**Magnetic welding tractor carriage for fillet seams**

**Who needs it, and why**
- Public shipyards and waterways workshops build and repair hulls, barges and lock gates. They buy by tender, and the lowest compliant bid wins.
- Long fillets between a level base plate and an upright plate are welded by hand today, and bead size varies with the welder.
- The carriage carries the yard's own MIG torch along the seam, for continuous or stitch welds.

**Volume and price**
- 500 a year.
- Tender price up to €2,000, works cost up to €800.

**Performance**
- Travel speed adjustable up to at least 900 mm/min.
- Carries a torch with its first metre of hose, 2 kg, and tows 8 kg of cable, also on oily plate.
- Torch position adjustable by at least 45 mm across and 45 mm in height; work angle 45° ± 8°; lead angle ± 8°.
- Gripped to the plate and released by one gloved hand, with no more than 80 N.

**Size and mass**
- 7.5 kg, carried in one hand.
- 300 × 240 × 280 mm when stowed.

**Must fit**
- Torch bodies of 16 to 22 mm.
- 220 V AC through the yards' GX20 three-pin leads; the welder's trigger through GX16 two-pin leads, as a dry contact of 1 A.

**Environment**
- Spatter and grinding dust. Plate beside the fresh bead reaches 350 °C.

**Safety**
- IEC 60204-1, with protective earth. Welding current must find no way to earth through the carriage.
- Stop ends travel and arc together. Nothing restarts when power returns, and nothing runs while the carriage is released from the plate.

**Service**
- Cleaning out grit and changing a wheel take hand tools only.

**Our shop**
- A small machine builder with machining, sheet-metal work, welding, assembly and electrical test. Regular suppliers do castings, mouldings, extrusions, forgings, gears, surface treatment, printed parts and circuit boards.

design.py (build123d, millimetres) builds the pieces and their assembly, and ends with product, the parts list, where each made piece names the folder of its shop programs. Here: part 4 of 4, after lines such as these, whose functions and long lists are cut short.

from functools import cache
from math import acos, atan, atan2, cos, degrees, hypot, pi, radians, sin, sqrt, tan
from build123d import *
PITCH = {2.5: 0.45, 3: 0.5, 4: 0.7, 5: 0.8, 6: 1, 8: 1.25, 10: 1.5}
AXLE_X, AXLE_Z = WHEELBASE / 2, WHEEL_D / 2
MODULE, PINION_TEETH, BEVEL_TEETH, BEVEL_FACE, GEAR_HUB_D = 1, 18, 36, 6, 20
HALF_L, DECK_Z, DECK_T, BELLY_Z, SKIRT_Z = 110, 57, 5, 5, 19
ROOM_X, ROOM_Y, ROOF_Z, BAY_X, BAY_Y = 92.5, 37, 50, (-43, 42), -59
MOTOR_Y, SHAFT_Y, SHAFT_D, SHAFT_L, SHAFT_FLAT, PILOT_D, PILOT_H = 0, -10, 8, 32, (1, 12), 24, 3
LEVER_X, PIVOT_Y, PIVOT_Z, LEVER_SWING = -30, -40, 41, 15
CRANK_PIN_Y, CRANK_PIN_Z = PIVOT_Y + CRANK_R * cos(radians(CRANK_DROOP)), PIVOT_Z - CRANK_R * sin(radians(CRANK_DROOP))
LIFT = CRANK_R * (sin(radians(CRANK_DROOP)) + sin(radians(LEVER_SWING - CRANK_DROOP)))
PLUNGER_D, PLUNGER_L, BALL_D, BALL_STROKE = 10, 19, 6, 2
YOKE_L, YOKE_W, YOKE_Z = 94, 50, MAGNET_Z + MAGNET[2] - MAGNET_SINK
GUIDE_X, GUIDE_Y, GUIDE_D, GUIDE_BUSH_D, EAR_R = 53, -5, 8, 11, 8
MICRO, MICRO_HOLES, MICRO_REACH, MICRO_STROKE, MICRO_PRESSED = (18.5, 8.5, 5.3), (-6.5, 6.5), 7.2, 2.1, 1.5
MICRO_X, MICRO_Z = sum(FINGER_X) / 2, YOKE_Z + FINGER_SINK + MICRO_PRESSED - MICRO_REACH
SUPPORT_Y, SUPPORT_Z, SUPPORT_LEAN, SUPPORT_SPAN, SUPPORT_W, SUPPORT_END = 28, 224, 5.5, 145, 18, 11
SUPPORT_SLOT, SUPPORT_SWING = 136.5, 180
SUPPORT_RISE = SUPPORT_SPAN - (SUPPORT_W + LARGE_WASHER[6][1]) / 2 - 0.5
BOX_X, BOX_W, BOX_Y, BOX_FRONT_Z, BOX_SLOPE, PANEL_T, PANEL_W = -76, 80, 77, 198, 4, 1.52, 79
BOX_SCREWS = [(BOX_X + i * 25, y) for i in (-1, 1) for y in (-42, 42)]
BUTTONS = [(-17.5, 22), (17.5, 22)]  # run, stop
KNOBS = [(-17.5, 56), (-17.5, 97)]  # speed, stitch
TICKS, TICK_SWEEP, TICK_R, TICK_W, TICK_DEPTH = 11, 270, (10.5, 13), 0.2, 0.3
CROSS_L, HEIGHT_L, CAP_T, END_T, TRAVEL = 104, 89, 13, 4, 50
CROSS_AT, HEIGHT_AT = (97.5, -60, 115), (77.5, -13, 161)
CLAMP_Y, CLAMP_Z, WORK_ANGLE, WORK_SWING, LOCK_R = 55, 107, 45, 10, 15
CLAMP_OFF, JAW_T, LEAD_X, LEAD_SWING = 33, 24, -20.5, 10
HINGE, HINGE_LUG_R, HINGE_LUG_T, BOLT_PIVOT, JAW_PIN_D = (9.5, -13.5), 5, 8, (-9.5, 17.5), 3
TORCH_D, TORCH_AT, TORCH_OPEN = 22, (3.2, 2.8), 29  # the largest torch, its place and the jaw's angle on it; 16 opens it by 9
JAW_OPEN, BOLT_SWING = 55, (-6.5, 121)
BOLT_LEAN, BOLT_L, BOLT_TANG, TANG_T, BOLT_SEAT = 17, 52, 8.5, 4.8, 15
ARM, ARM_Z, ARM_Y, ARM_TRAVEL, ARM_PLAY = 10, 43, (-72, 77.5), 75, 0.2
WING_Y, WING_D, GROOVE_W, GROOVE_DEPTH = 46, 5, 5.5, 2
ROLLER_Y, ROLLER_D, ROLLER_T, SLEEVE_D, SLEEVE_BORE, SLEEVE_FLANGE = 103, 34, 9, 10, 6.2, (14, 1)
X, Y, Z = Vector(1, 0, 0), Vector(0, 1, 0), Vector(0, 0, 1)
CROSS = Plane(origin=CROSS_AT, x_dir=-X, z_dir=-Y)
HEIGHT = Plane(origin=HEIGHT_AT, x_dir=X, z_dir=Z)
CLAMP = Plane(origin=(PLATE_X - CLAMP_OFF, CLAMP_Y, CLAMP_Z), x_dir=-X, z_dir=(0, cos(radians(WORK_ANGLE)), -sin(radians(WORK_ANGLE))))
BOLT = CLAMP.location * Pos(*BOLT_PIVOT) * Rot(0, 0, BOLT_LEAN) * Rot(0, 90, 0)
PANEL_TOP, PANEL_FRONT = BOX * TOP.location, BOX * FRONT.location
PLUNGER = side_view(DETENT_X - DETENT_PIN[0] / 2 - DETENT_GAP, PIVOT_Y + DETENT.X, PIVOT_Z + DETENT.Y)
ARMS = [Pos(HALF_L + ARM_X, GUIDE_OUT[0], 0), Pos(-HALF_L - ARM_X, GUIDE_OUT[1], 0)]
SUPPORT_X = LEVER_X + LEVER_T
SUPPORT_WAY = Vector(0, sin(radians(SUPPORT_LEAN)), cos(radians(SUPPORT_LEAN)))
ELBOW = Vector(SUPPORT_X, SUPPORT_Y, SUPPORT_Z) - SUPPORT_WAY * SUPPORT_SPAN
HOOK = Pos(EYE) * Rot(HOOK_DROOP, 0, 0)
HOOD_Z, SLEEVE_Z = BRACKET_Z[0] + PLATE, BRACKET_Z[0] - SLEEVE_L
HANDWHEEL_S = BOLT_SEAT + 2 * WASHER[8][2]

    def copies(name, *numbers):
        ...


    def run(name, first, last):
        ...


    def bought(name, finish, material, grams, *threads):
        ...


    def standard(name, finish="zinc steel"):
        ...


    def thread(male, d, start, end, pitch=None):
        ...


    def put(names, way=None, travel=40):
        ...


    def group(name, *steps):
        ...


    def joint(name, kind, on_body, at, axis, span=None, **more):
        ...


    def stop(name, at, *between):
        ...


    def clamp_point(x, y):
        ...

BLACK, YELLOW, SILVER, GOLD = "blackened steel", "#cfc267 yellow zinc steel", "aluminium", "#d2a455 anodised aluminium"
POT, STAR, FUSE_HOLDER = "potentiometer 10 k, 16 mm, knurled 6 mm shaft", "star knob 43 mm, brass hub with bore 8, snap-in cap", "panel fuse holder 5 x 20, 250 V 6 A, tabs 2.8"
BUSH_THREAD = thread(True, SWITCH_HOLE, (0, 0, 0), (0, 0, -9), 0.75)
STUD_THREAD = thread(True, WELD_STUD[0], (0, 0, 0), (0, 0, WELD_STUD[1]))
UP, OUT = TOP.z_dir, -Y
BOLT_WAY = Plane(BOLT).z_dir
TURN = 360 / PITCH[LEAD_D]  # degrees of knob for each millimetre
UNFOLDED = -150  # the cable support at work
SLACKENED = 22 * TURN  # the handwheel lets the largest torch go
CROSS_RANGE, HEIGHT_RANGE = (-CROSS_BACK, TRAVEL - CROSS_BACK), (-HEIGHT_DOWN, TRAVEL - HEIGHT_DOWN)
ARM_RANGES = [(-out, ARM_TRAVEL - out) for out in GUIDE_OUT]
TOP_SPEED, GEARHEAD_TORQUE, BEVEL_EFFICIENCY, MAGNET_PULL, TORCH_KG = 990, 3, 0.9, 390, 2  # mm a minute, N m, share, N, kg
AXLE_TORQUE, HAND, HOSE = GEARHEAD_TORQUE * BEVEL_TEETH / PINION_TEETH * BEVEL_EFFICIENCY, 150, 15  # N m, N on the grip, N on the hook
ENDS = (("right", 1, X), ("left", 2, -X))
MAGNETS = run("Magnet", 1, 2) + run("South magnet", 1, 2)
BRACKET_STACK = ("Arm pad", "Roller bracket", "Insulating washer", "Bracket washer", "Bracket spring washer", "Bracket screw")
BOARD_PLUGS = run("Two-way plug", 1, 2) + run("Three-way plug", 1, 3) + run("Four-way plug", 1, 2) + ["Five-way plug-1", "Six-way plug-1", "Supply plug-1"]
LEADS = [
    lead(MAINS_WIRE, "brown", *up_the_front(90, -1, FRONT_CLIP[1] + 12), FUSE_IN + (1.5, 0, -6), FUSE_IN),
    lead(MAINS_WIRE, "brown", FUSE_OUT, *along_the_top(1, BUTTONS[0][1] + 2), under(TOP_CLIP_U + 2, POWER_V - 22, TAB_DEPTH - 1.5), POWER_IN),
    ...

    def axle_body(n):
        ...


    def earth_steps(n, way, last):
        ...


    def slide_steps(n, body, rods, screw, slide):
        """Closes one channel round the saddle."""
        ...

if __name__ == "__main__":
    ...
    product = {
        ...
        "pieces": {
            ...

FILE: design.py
            "Knob": bought("push-on control knob 19 x 17 for knurled 6 mm shaft", "#1e2029 plastic", "ABS", 4),
            "Display": bought("LED display, three digits 0.36 in, common cathode", "#4a4a52 plastic", "epoxy", 3),
            "Display spacer": bought("nylon spacer 2.7 x 4.5 x 8", "white plastic", "PA6", 0.1),
            "Fuse holder": bought(FUSE_HOLDER, "black plastic", "bakelite", 5, BUSH_THREAD, thread(False, 9, (0, 0, 0), (0, 0, 6), 1.5)),
            "Fuse washer": bought("nylon washer 12.2 x 18 x 1", "#d8d8d2 plastic", "PA6", 0.2),
            "Fuse cap": bought("screw cap of the panel fuse holder", "black plastic", "bakelite", 2, thread(True, 9, (0, 0, 1), (0, 0, 6), 1.5)),
            "Fuse": bought("fuse 5 x 20, T 1 A 250 V", "clear", "glass", 1),
            "Trigger socket": bought("flanged socket GX16, 2 pins, 5 A", "#cfc9a0 nickel", "zinc", 14),
            "Mains socket": bought("flanged mains inlet socket GX20, 3 pins, 250 V 10 A", "chrome", "zinc", 22),
            "Lock washer": bought("toothed lock washer DIN 6797 M4", "zinc steel", "spring steel", 0.1),
            "Hook washer": bought("toothed lock washer DIN 6797 M5", BLACK, "spring steel", 0.2),
            "Panel stud": bought("flangeless CD weld stud M3 x 8, AlMg3", SILVER, "aluminium", 0.15, STUD_THREAD),
            "Wall stud": bought("flangeless CD weld stud M3 x 8, AlMg3", SILVER, "aluminium", 0.15, STUD_THREAD),
            "Mains clip": bought("nylon P-clip 5.4, for M3", "white plastic", "PA6", 0.3),
            "Loom clip": bought("self-adhesive nylon cable clip 10, releasable", "white plastic", "PA6", 0.7),
            "Earth lug": bought("ring terminal M4, bent 90 degrees", "tin", "copper", 0.8),
            **{f"{word}-way plug": bought(f"JST XH header with keyed plug, {n} ways, 3 A", "white plastic", "PA6", 0.2 * n) for n, word in ((2, "Two"), (3, "Three"), (4, "Four"), (5, "Five"), (6, "Six"))},
            "Supply plug": bought("JST VH header with latching plug, 2 ways, 10 A", "white plastic", "PA6", 1.2),

            "Earth stud": standard("STUD M4x10"), "Earth nut": standard("ISO4032 M4"), "Earth screw": standard("ISO7045 M4x8"), "Standoff": standard("STANDOFF M3x7"),
            "Cover screw": standard("ISO7045 M3x6"), "Supply screw": standard("ISO7045 M3x4"), "Board screw": standard("ISO7045 M3x6"),
            "Shield screw": standard("ISO7045 M4x8"), "End screw": standard("ISO7045 M4x12"), "Switch screw": standard("ISO7045 M3x16"), "Switch nut": standard("ISO10511 M3"), "Clip nut": standard("ISO10511 M3"),
            "Display screw": standard("ISO7045 M2.5x16", BLACK), "Display nut": standard("ISO4032 M2.5"),
            "Panel screw": standard("TAPPING 2.9x6.5"), "Socket screw": standard("TAPPING 2.2x6.5"),
            "Deck screw": standard("ISO10642 M4x16"), "Lifter screw": standard("ISO10642 M4x14"),
            "Shoe screw": standard("ISO4762 M4x16"), "Shoe washer": standard("ISO7089 M4"), "Knob set screw": standard("ISO4026 M4x6", BLACK),
            "Holder screw": standard("ISO4762 M3x20"), "Box screw": standard("ISO4762 M4x10"),
            "Lever screw": standard("ISO4762 M4x12", BLACK), "Cap screw": standard("ISO4762 M4x16"), "Guide pin screw": standard("ISO4762 M4x45"),
            "Motor screw": standard("ISO4762 M4x60"), "Hook screw": standard("ISO4762 M5x10", BLACK), "Bracket screw": standard("ISO4762 M5x16"),
            "Post screw": standard("ISO4762 M5x12"), "Angle screw": standard("ISO4762 M5x12", BLACK), "Friction screw": standard("ISO4762 M6x35"),
            "Foot screw": standard("ISO4762 M5x20"), "Plate screw": standard("ISO4762 M6x14", BLACK), "Pinch screw": standard("ISO4762 M6x30", BLACK),
            "Grip bolt": standard("ISO4762 M8x100"), "Grip nut": standard("ISO4035 M8"), "Grip dome nut": standard("DIN1587 M8"),
            "Support bolt": standard("ISO4017 M6x22"), "Elbow screw": standard("ISO10642 M6x20"), "Roller bolt": standard("ISO4017 M6x22"),
            "Wing nut": standard("DIN315 M6"), "Roller nut": standard("DIN1587 M6"),
            "Plate washer": standard("ISO7089 M6"), "Roller washer": standard("ISO7089 M6"), "Clamp washer": standard("ISO7089 M8"),
            "Thrust washer": standard("NYLON M8", "black plastic"),
        },
        "bodies": {
            "frame": ["Chassis-1"],
            "drive axle": axle_body(1) + ["Bevel wheel-1", "Gear key-1", "Axle spacer-1"],
            "second axle": axle_body(2) + ["Long spacer-1"],
            "motor shaft": ["Gearmotor shaft-1", "Bevel pinion-1", *run("Pinion inner ring", 1, 2), "Bearing spacer-1"],
            "magnet lever": ["Lever-1", "Release rocker-1", "Crank pin-1", "Detent pin-1", *run("Lever screw", 1, 3), "Grip-1", "Grip washer-1", "Grip bolt-1", "Grip nut-1",
                             "Grip dome nut-1", "Support bolt-1", "Support washer-1", "Split washer-1", "Wing nut-1"],
            "detent": ["Detent ball-1"],
            "magnet switch": ["Magnet switch plunger-1"],
            "magnet": ["Yoke-1", "Lifter-1", *run("Lifter screw", 1, 2), *MAGNETS, *run("Magnet screw", 1, 8), *run("Guide bush", 1, 2)],
            "cable support": ["Support bar-1", "Elbow screw-1", "Support washer-2", "Split washer-2", "Wing nut-2"],
            "support arm": ["Support arm-1", "Hook eye-1", "Hook-1", "Hook horn-1", "Hook washer-1", "Hook screw-1"],
            "cross knob": ["Cross screw-1", "Star knob-1", "Star knob cap-1", "Knob set screw-1", "Thrust washer-1"],
            "cross slide": ["Saddle-1", *run("Rod bush", 1, 8), *run("Lead nut", 1, 2)],
            "height slide": ["Height slide body-1", "Slide cap-2", "Cap bush-2", "End plate-2", *run("Cap screw", 5, 8), *run("End screw", 5, 8), *run("Height rod", 1, 2),
                             "Torch plate-1", *run("Plate washer", 1, 4), *run("Plate screw", 1, 4)],
            "height knob": ["Height screw-1", "Star knob-2", "Star knob cap-2", "Knob set screw-2", "Thrust washer-2"],
            "work angle": ["Clamp base-1", *run("Angle washer", 1, 2), *run("Angle screw", 1, 2)],
            "lead angle": ["Lower jaw-1", "Jaw pin-2", "Loose cheek-1", "Friction washer-1", "Friction screw-1"],
            "jaw": ["Upper jaw-1", "Jaw pin-1"],
            "swing bolt": ["Swing bolt-1"],
            "handwheel": ["Handwheel-1", *run("Clamp washer", 1, 2)],  # the washers lie loose under it
            **{f"{end} guide": [f"{name}-{n}" for name in ("Guide arm", *BRACKET_STACK, "Roller hood", "Roller sleeve", "Roller washer", "Roller bolt", "Roller nut")]
               for end, n, _ in ENDS},
            **{f"{end} roller": [f"Roller-{n}"] for end, n, _ in ENDS},
            "speed knob": ["Potentiometer shaft-1", "Knob-1"],
            "stitch knob": ["Potentiometer shaft-2", "Knob-2"],
            "run button": ["Run plunger-1"],
            "stop button": ["Stop plunger-1"],
        },
        "joins": [
            *[[f"Bearing outer ring-{k}", "Chassis-1", "press"] for k in range(1, 5)],
            *[[f"Bearing inner ring-{k}", f"Axle-{(k + 1) // 2}", "press"] for k in range(1, 5)],
            ["Bevel wheel-1", "Axle-1", "press"], *[[f"Sprocket-{n}", f"Axle-{n}", "press"] for n in (1, 2)],
            *[[c, "Bevel pinion-1", "press"] for c in run("Pinion inner ring", 1, 2)],
            *[[c, "Motor mount-1", "glue"] for c in run("Pinion outer ring", 1, 2)],  # retaining compound
            ["Slot seal-1", "Chassis-1", "glue"], ["Nameplate-1", "Panel-1", "glue"], ["Loom clip-1", "Box outer side-1", "glue"], ["Loom clip-2", "Box inner side-1", "glue"],
            *[[f"Tyre-{k}", f"Wheel hub-{k}", "overmould"] for k in range(1, 5)],
            # Bought bushes and knobs carry their interference as sold, and are drawn to their seats' size
            ["Pillow bush-1", "Detent block-1", "press"], ["Pillow bush-2", "Pillow block-1", "press"], ["Lead bush-1", "Chassis-1", "press"],
            *[[f"{a}-{k}", f"{b}-{k}", "press"] for a, b in (("Cap bush", "Slide cap"), ("Knob", "Potentiometer shaft")) for k in (1, 2)],
            *[[c, "Yoke-1", "press"] for c in run("Guide bush", 1, 2)],
            *[[c, "Saddle-1", "press"] for c in run("Rod bush", 1, 8) + run("Lead nut", 1, 2)],
            *[[c, "Board carrier-1", "press"] for c in run("Standoff", 1, 4)],
            ["Crank pin-1", "Release rocker-1", "press"], ["Detent pin-1", "Release rocker-1", "press"], ["Jaw pin-1", "Upper jaw-1", "press"], ["Jaw pin-2", "Lower jaw-1", "press"],
            ["Earth stud-1", "Box outer side-1", "press"], ["Earth stud-2", "Panel-1", "press"],
            ["Box back-1", "Box inner side-1", "weld"], ["Box back-1", "Box outer side-1", "weld"],  # TIG, in short runs inside the box along the laps' edges
            ["Wall stud-1", "Box inner side-1", "weld"], *[[c, "Panel-1", "weld"] for c in run("Panel stud", 1, 3)],  # capacitor discharge, which leaves the face unmarked
            ["Hook-1", "Hook eye-1", "weld"], ["Hook horn-1", "Hook eye-1", "weld"],  # TIG
            *[[c, "Display board-1", "solder"] for c in ("Display-1", "Four-way plug-3")],
            *[[c, "Control board-1", "solder"] for c in BOARD_PLUGS],
            # With a key, the post turns in the foot to square the slides, and torch plate and roller brackets shift in their slots; here they stay set
            ["Slide foot-1", "Insulator-1", "clamp"], ["Insulator-1", "Slide post-1", "clamp"],
        ],
        "joints": [
            joint("drive axle", "hinge", "frame", (-AXLE_X, 0, AXLE_Z), Y),
            joint("second axle", "hinge", "frame", (AXLE_X, 0, AXLE_Z), Y),
            joint("motor shaft", "hinge", "frame", (-AXLE_X, SHAFT_Y, DECK_Z), Z),
            joint("magnet lever", "hinge", "frame", (0, PIVOT_Y, PIVOT_Z), X, (0, LEVER_SWING), holds_by=["Detent ball-1", "Detent pin-1"]),
            joint("detent", "slide", "frame", PLUNGER.position, X, (-BALL_STROKE, 0)),
            joint("magnet switch", "slide", "frame", (MICRO_X, BAY_Y + MICRO[2] / 2, MICRO_Z), Z, (MICRO_PRESSED - MICRO_STROKE, MICRO_PRESSED)),
            joint("magnet", "slide", "frame", (0, GUIDE_Y, YOKE_Z), Z, (0, LIFT)),
            joint("cable support", "turn-slide", "magnet lever", (SUPPORT_X, SUPPORT_Y, SUPPORT_Z), SUPPORT_WAY, {"slide": (0, SUPPORT_RISE), "turn": (-SUPPORT_SWING, 0)},
                  about=X, holds_by=["Support washer-1", "Support bar-1"]),
            joint("support arm", "hinge", "cable support", ELBOW, X, after={"cable support.turn": UNFOLDED}, holds_by=["Support washer-2", "Support arm-1"]),
            joint("cross knob", "hinge", "frame", CROSS_AT, CROSS.z_dir, [v * TURN for v in CROSS_RANGE]),
            joint("cross slide", "slide", "frame", CROSS_AT, Y, CROSS_RANGE),
            joint("height slide", "slide", "cross slide", HEIGHT_AT, Z, HEIGHT_RANGE),
            joint("height knob", "hinge", "height slide", HEIGHT_AT, Z, [v * TURN for v in HEIGHT_RANGE]),
            joint("work angle", "hinge", "height slide", CLAMP.origin, X, (-WORK_SWING, WORK_SWING), holds_by=["Angle washer-2", "Torch plate-1"]),
            joint("lead angle", "hinge", "work angle", clamp_point(LEAD_X, 0), CLAMP.y_dir, (-LEAD_SWING, LEAD_SWING), holds_by=["Loose cheek-1", "Clamp base-1"]),
            joint("swing bolt", "hinge", "lead angle", clamp_point(*BOLT_PIVOT), CLAMP.z_dir, BOLT_SWING, after={"handwheel": SLACKENED}, holds_by=["Clamp washer-1", "Upper jaw-1"]),
            joint("handwheel", "screw", "swing bolt", BOLT.position, BOLT_WAY, (0, (BOLT_L - HANDWHEEL_S) * TURN), pitch=PITCH[8], comes_out=True,
                  after={"cross knob": CROSS_RANGE[1] * TURN}, holds_by=["Clamp washer-1", "Upper jaw-1"]),
            joint("jaw", "hinge", "lead angle", clamp_point(*HINGE), -CLAMP.z_dir, (0, JAW_OPEN), after={"handwheel": SLACKENED, "swing bolt": 60}, holds_by=["Clamp washer-1", "Upper jaw-1"]),
            *[joint(f"{end} guide", "slide", "frame", ARMS[n - 1].position + (0, WING_Y, ARM_Z), Y, ARM_RANGES[n - 1], holds_by=[f"Wing screw-{n}", f"Guide arm-{n}"]) for end, n, _ in ENDS],
            *[joint(f"{end} roller", "hinge", f"{end} guide", ARMS[n - 1].position + (0, ROLLER_Y, SLEEVE_Z), Z) for end, n, _ in ENDS],
            *[joint(name, "hinge", "frame", (PANEL_TOP * Pos(*p)).position, UP, (-TICK_SWEEP, 0)) for name, p in zip(("speed knob", "stitch knob"), KNOBS)],
            *[joint(name, "slide", "frame", (PANEL_TOP * Pos(*p)).position, -UP, (0, 2)) for name, p in zip(("run button", "stop button"), BUTTONS)],
        ],
        "stops": [
            stop("magnet", 0, "Yoke-1", "Buffer-1"), stop("magnet", LIFT, "Guide bush-1", "Chassis-1"),
            stop("cross slide", CROSS_RANGE[0], "Saddle-1", "Slide cap-1"), stop("cross slide", CROSS_RANGE[1], "Saddle-1", "End plate-1"),
            stop("height slide", HEIGHT_RANGE[0], "Saddle-1", "Slide cap-2"), stop("height slide", HEIGHT_RANGE[1], "Saddle-1", "End plate-2"),
            *[stop("work angle", at, "Angle screw-2", "Torch plate-1") for at in (-WORK_SWING, WORK_SWING)],
            *[stop("lead angle", at, "Lower jaw-1", "Clamp base-1") for at in (-LEAD_SWING, LEAD_SWING)],
            *[stop("jaw", at, "Upper jaw-1", "Lower jaw-1") for at in (0, JAW_OPEN)],
            *[stop(f"{end} guide", at, f"Wing screw-{n}", f"Guide arm-{n}") for end, n, _ in ENDS for at in ARM_RANGES[n - 1]],
        ],
        "loops": [{"between": ["magnet", "magnet lever"], "type": "slot", "at": (0, CRANK_PIN_Y, CRANK_PIN_Z), "axis": X, "along": Y}],
        "followers": [{"joint": "detent", "between": ["Detent ball-1", "Detent pin-1"], "toward": 1},
                      {"joint": "magnet switch", "between": ["Magnet switch plunger-1", "Yoke-1"], "toward": 1}],
        "bends": [["Slot seal-1", "Lever-1"]],
        "couples": [
            {"follows": "motor shaft", "drive": "drive axle", "ratio": BEVEL_TEETH / PINION_TEETH, "between": ["Bevel pinion-1", "Bevel wheel-1"]},
            {"follows": "second axle", "drive": "drive axle", "between": ["Sprocket-2", "Sprocket-1"], "belt": "Chain-1"},
            {"follows": "cross slide", "drive": "cross knob", "ratio": 1 / TURN, "between": ["Lead nut-1", "Cross screw-1"]},
            {"follows": "height slide", "drive": "height knob", "ratio": 1 / TURN, "between": ["Lead nut-2", "Height screw-1"]},
        ],
        "rolls": {"along": X, "wheels": [["drive axle", "Tyre-1"], ["drive axle", "Tyre-2"], ["second axle", "Tyre-3"], ["second axle", "Tyre-4"]], "driven_by": "drive axle"},
        "drives": [{"joint": "drive axle", "by": ["Gearmotor-1", "Gearmotor shaft-1"], "rated": AXLE_TORQUE, "peak": AXLE_TORQUE,  # the current limit allows no more
                    "speed": degrees(TOP_SPEED / 60 / AXLE_Z), "brake": False}],
        "tools": [{"on": "Lower jaw-1", "at": clamp_point(*TORCH_AT), "payload_kg": TORCH_KG}],

        # Mains, 220 V 0.3 A: inlet > T 1 A fuse > power switch > supply; neutral > supply. Both are double-insulated wire (UL 1617, 0.5 mm2),
        #   drawn to their cut length, held in four P-clips and 8 clear of all low-voltage leads and tabs. Their ends are held by core and
        #   insulation: sleeved on the inlet's pins, in insulated locking receptacles on fuse holder and switch, in crimped lugs on the supply.
        #   Earth: inlet > its own screw in the deck; from three more screws there to the panel's stud, the box's stud and the supply.
        #   A link on the supply's terminals earths 0 V, so that mains on the low-voltage side blows the fuse.
        # 24 V 1.1 A, from the supply: supply plug > stop button (closed) > magnet switch (closed while the magnet is down) > run button or the
        #   run relay's own contact > coils of run relay and trigger relay. Nothing on that line stores charge, and the run relay's second contact
        #   lies in the motor's lead, so a tap on Stop, a lifted lever or a power cut ends travel and arc, and neither restarts.
        #   Gearmotor, 0.5 A at 150 N of pull: DRV8870 H-bridge, straight on the supply and limited to 0.58 A to spare the gearhead, by the motor plug.
        #   The controller reads the bridge's shunt, and lets the run relay drop when the pull rises by 40 N within 3 mm or the encoder stalls,
        #   as at a cross member or at the stop block on an open plate's end. Towing takes 50 N, and on oily plate the wheels slip at 145 N.
        #   Welder's trigger: dry contact of the trigger relay, 1 A, by the trigger plug and socket.
        # 5 V 0.5 A, from the board's regulator: controller; Hall encoder, speed and stitch potentiometers, direction and weld switches
        #   and display board, each by the plug of its name; the weld switch shares the switches' plug with the run and stop buttons.
        # Signal and earth leads to the panel are 100 longer than their ways. The spare length is folded back into the clips on the side walls,
        #   that of trigger and earth on the outer wall, where no mains runs. Silicone holds the magnet switch's leads to the walls of the bay
        "cables": LEADS,
        # Set screws, the support bolt and the screws of lever, magnets, guide pins, chain shoe and rollers go in with medium threadlocker.
        # The magnets go in last, when all the steel near them is fast.
        "order": [
            put("Chassis-1"),
            group("pillow 1", put("Detent block-1"), put("Pillow bush-1", X), put(["Detent plunger-1", "Detent ball-1"], -X)),
            group("pillow 2", put("Pillow block-1"), put("Pillow bush-2", X)),
            group("release", put("Release rocker-1"), put("Crank pin-1", X), put("Detent pin-1", Y), put("@pillow 1", -X), put("@pillow 2", X)),
            put("@release", -Z, 60), put(run("Deck screw", 1, 4), Z),
            group("yoke", put("Yoke-1"), put("Lifter-1", Z), put(run("Lifter screw", 1, 2), -Z), put(run("Guide bush", 1, 2), Z)),
            {"put": ["@yoke"], "path": [X * 9, Z * -60]},
            *[step for k in (1, 2) for step in (group(f"guide pin {k}", put(f"Guide pin-{k}"), put(f"Buffer-{k}", Z)), put(f"@guide pin {k}", -Z, 60))],
            put(run("Guide pin screw", 1, 2), -Z, 60),
            put(["Magnet switch-1", "Magnet switch plunger-1"], -Z), put(run("Switch screw", 1, 2), -Y), put(run("Switch nut", 1, 2), Y, 15),
            group("axle 1", put("Axle-1"), put(run("Gear key", 1, 2), -Z), put("Bevel wheel-1", -Y, 60), put("Sprocket-1", Y, 60)),
            group("axle 2", put("Axle-2"), put("Gear key-3", -Z), put("Sprocket-2", Y, 60)),
            put("@axle 1", -Z, 50), put("@axle 2", -Z, 50), put(["Axle spacer-1", "Long spacer-1"], -Y, 60), put(run("Axle spacer", 2, 3), Y, 60),
            *[put([f"Bearing outer ring-{k}", f"Bearing inner ring-{k}"], Y * (-1) ** k) for k in range(1, 5)],
            {"put": ["Chain-1"], "in_place": "threaded"},  # laid round the sprockets and closed by its connecting link
            put("Chain shoe-1", -Z), put(run("Shoe washer", 1, 2), Y), put(run("Shoe screw", 1, 2), Y),
            put(run("Wheel key", 1, 4), -Z),
            *[step for k in range(1, 5) for step in (
                group(f"wheel {k}", put(f"Wheel hub-{k}"), put(f"Tyre-{k}", Y * (-1) ** k)),  # the tyre is vulcanised on in its mould
                put(f"@wheel {k}", Y * (-1) ** k), put(f"Wheel washer-{k}", Y * (-1) ** k), put(f"Wheel screw-{k}", Y * (-1) ** k))],
            put("Lead bush-1", Z), put("Box floor-1", Z), *[step for n in range(3, 7) for step in earth_steps(n, Z, f"Earth screw-{n - 2}")],
            group("box", put("Box back-1"), put(["Box inner side-1", "Box outer side-1"], -Y), put("Earth stud-1", -X), *earth_steps(1, X, "Earth nut-1"),
                  *[put(c, -X, 15) for c in ("Wall stud-1", "Mains clip-4", "Clip nut-4", "Loom clip-2")], put("Loom clip-1", X, 15)),
            put("@box", Z, 130), *[{"put": [f"Box screw-{k + 1}"], "path": [Z * 20, X * (BOX_X - x), Z * 160]} for k, (x, _) in enumerate(BOX_SCREWS)],
            # Each bearing is pressed onto the pinion by its inner ring, so that no force passes through the balls
            group("pinion", put("Bevel pinion-1"), put(["Pinion outer ring-1", "Pinion inner ring-1"], Z), put("Bearing spacer-1", Z),
                  put(["Pinion outer ring-2", "Pinion inner ring-2"], Z)),
            group("mount", put("Motor mount-1"), put("@pinion", -Z)),
            {"put": ["@mount"], "path": [Z * 32, Y * 11, Z * 150]}, {"put": ["Gearmotor-1", "Gearmotor shaft-1"], "path": [Z * 35, Y * 11, Z * 150]},
            put(run("Motor screw", 1, 2), Z, 170), {"put": run("Motor screw", 3, 4), "path": [Z * 62, X * -2, Z * 108]},
            group("carrier", put("Board carrier-1"), put(run("Standoff", 1, 4), Y)), put("@carrier", Z, 160), put(run("Box screw", 5, 6), Z, 170),
            group("control", put("Control board-1"), put(BOARD_PLUGS, -Y)), put("@control", -Y, 50), put(run("Board screw", 1, 4), -Y, 50), put("Power supply-1", Z, 160), put(run("Supply screw", 1, 2), Y),
            group("display", put("Display board-1"), put("Display-1", UP), put("Four-way plug-3", -UP)),
            group("panel", put("Panel-1"), put("Earth stud-2", OUT), *earth_steps(2, -OUT, "Earth nut-2"),
                  *[put(f"{name}-{n}", way, 15) for name in ("Panel stud", "Mains clip", "Clip nut") for n, way in enumerate((-OUT, -UP, -UP), 1)],
                  put(["Run button-1", "Run plunger-1"], UP), put(["Stop button-1", "Stop plunger-1"], UP), put(run("Panel nut", 1, 2), -UP, 25),
                  put(["Direction switch-1", "Weld switch-1", "Power switch-1"], -UP), put(run("Switch boot", 1, 3), UP),
                  *[put([f"Potentiometer-{k}", f"Potentiometer shaft-{k}"], -UP) for k in (1, 2)], put(run("Potentiometer nut", 1, 2), UP), put(run("Knob", 1, 2), UP),
                  put(run("Display screw", 1, 2), UP), put("Display lens-1", -UP), put(run("Display spacer", 1, 2), -UP), put("@display", -UP), put(run("Display nut", 1, 2), -UP),
                  put("Fuse washer-1", OUT), put(["Fuse holder-1", "Trigger socket-1", "Mains socket-1"], OUT), put("Panel nut-3", -OUT, 30),
                  put("Fuse-1", OUT), put("Fuse cap-1", OUT), put(run("Socket screw", 1, 6), OUT), put("Nameplate-1", OUT)),
            put("@panel", Z, 160), put(run("Panel screw", 1, 4), UP), put(run("Panel screw", 5, 8), OUT),
            put("Slot seal-1", Z), put("Lever-1", Z, 60), put(run("Lever screw", 1, 3), -Z, 50), put(MAGNETS, -Z), put(run("Magnet screw", 1, 8), -Z),
            put("Bottom cover-1", -Z), put(run("Cover screw", 1, 2), -X), put(run("Cover screw", 3, 4), X),
            put("Heat shield-1", Y), put(run("Shield screw", 1, 4), Y),
            *[step for end, n, way in ENDS for step in (
                group(f"{end} guide", put(f"Guide holder-{n}"), put(f"Guide arm-{n}", -way), put(f"Wing screw-{n}", way),
                      *[put(f"{name}-{n}", Y) for name in BRACKET_STACK], put(f"Roller hood-{n}", Z, 12),
                      put(f"Roller sleeve-{n}", -Z), put(f"Roller-{n}", -Z), put(f"Roller washer-{n}", -Z), put(f"Roller bolt-{n}", -Z), put(f"Roller nut-{n}", Z)),
                put(f"@{end} guide", way), put(run("Holder screw", 4 * n - 3, 4 * n), way))],
            put("Slide foot-1", Z), put(run("Foot screw", 1, 2), Z), put("Insulator-1", Z),
            group("clamp", put("Clamp base-1"), put("Lower jaw-1", CLAMP.x_dir),
                  put("Loose cheek-1", -CLAMP.y_dir), put("Friction washer-1", -CLAMP.y_dir), put("Friction screw-1", -CLAMP.y_dir, 50),
                  put("Upper jaw-1", CLAMP.x_dir), put("Swing bolt-1", CLAMP.y_dir), put(run("Jaw pin", 1, 2), -CLAMP.z_dir),
                  put("Clamp washer-1", BOLT_WAY, 50), put("Clamp washer-2", BOLT_WAY, 50), put("Handwheel-1", BOLT_WAY, 50),
                  put("Torch plate-1", X), put(run("Angle washer", 1, 2), X), put(run("Angle screw", 1, 2), X)),
            group("slides", put("Saddle-1"), put(copies("Rod bush", 1, 2), Y), put([*copies("Rod bush", 3, 4), "Lead nut-1"], -Y),
                  put(copies("Rod bush", 5, 6), -Z), put([*copies("Rod bush", 7, 8), "Lead nut-2"], Z),
                  *slide_steps(1, "Cross slide body", "Cross rod", "Cross screw", CROSS), put("Slide post-1", -Z), put(run("Post screw", 1, 2), -Z),
                  *slide_steps(2, "Height slide body", "Height rod", "Height screw", HEIGHT),
                  put("@clamp", -X), put(run("Plate washer", 1, 4), -X), put(run("Plate screw", 1, 4), -X)),
            put("@slides", Z, 60), put("Pinch screw-1", X),
            group("hook", put("Hook eye-1"), put("Hook-1", -Plane(HOOK).y_dir), put("Hook horn-1", Plane(HOOK).y_dir)),
            group("support", put("Support bar-1"), put("Elbow screw-1", -X), put("Support arm-1", X), put("Support washer-2", X), put("Split washer-2", X), put("Wing nut-2", X),
                  {"put": ["@hook"], "from": X, "travel": 20}, put("Hook washer-1", X, 15), put("Hook screw-1", X, 15)),
            put("Support bolt-1", -X, 25), put("@support", X, 18), put("Support washer-1", X), put("Split washer-1", X), put("Wing nut-1", X),
            put("Grip-1", X), put("Grip washer-1", X), put("Grip bolt-1", X, 110), put("Grip nut-1", -X), put("Grip dome nut-1", -X),
        ],
        "show": [
            {"move": {"magnet lever": LEVER_SWING}, "seconds": 0.6},
            {"move": {"right guide": 40, "left guide": 40}, "seconds": 0.5},
            {"move": {"magnet lever": 0}, "seconds": 0.5},
            {"move": {"cable support.turn": UNFOLDED, "support arm": -120}, "seconds": 0.7},
            {"move": {"height knob": 25 * TURN, "cross knob": 20 * TURN, "work angle": 8, "lead angle": 8}, "seconds": 1},
            {"move": {"height knob": 0, "cross knob": -10 * TURN, "work angle": 0, "speed knob": -150, "run button": 2}, "seconds": 0.9},
            {"move": {"drive axle": 360, "run button": 0}, "seconds": 2.2, "steady": True},
        ],
        "carries": [{"on": ["Lower jaw-1"], "newtons": TORCH_KG * 10}],
        "spec": {"grams": 7500, "size": [300, 240, 280], "volts": 220, "watts": 25,
                 "loads": [{"on": "Yoke-1", "newtons": MAGNET_PULL, "way": -Z}, {"joint": "magnet lever", "newtons": HAND}, {"joint": "drive axle", "newton_metres": AXLE_TORQUE},
                           {"on": "Hook-1", "newtons": HOSE, "way": -Z}],
                 "work": [{"drive": "magnet lever", "by": "arm", "out": "magnet", "travel": LIFT, "newtons": MAGNET_PULL},
                          *[{"drive": f"{name} knob", "by": "hand", "out": f"{name} slide", "travel": TRAVEL, "newtons": 50} for name in ("cross", "height")]]},
    }
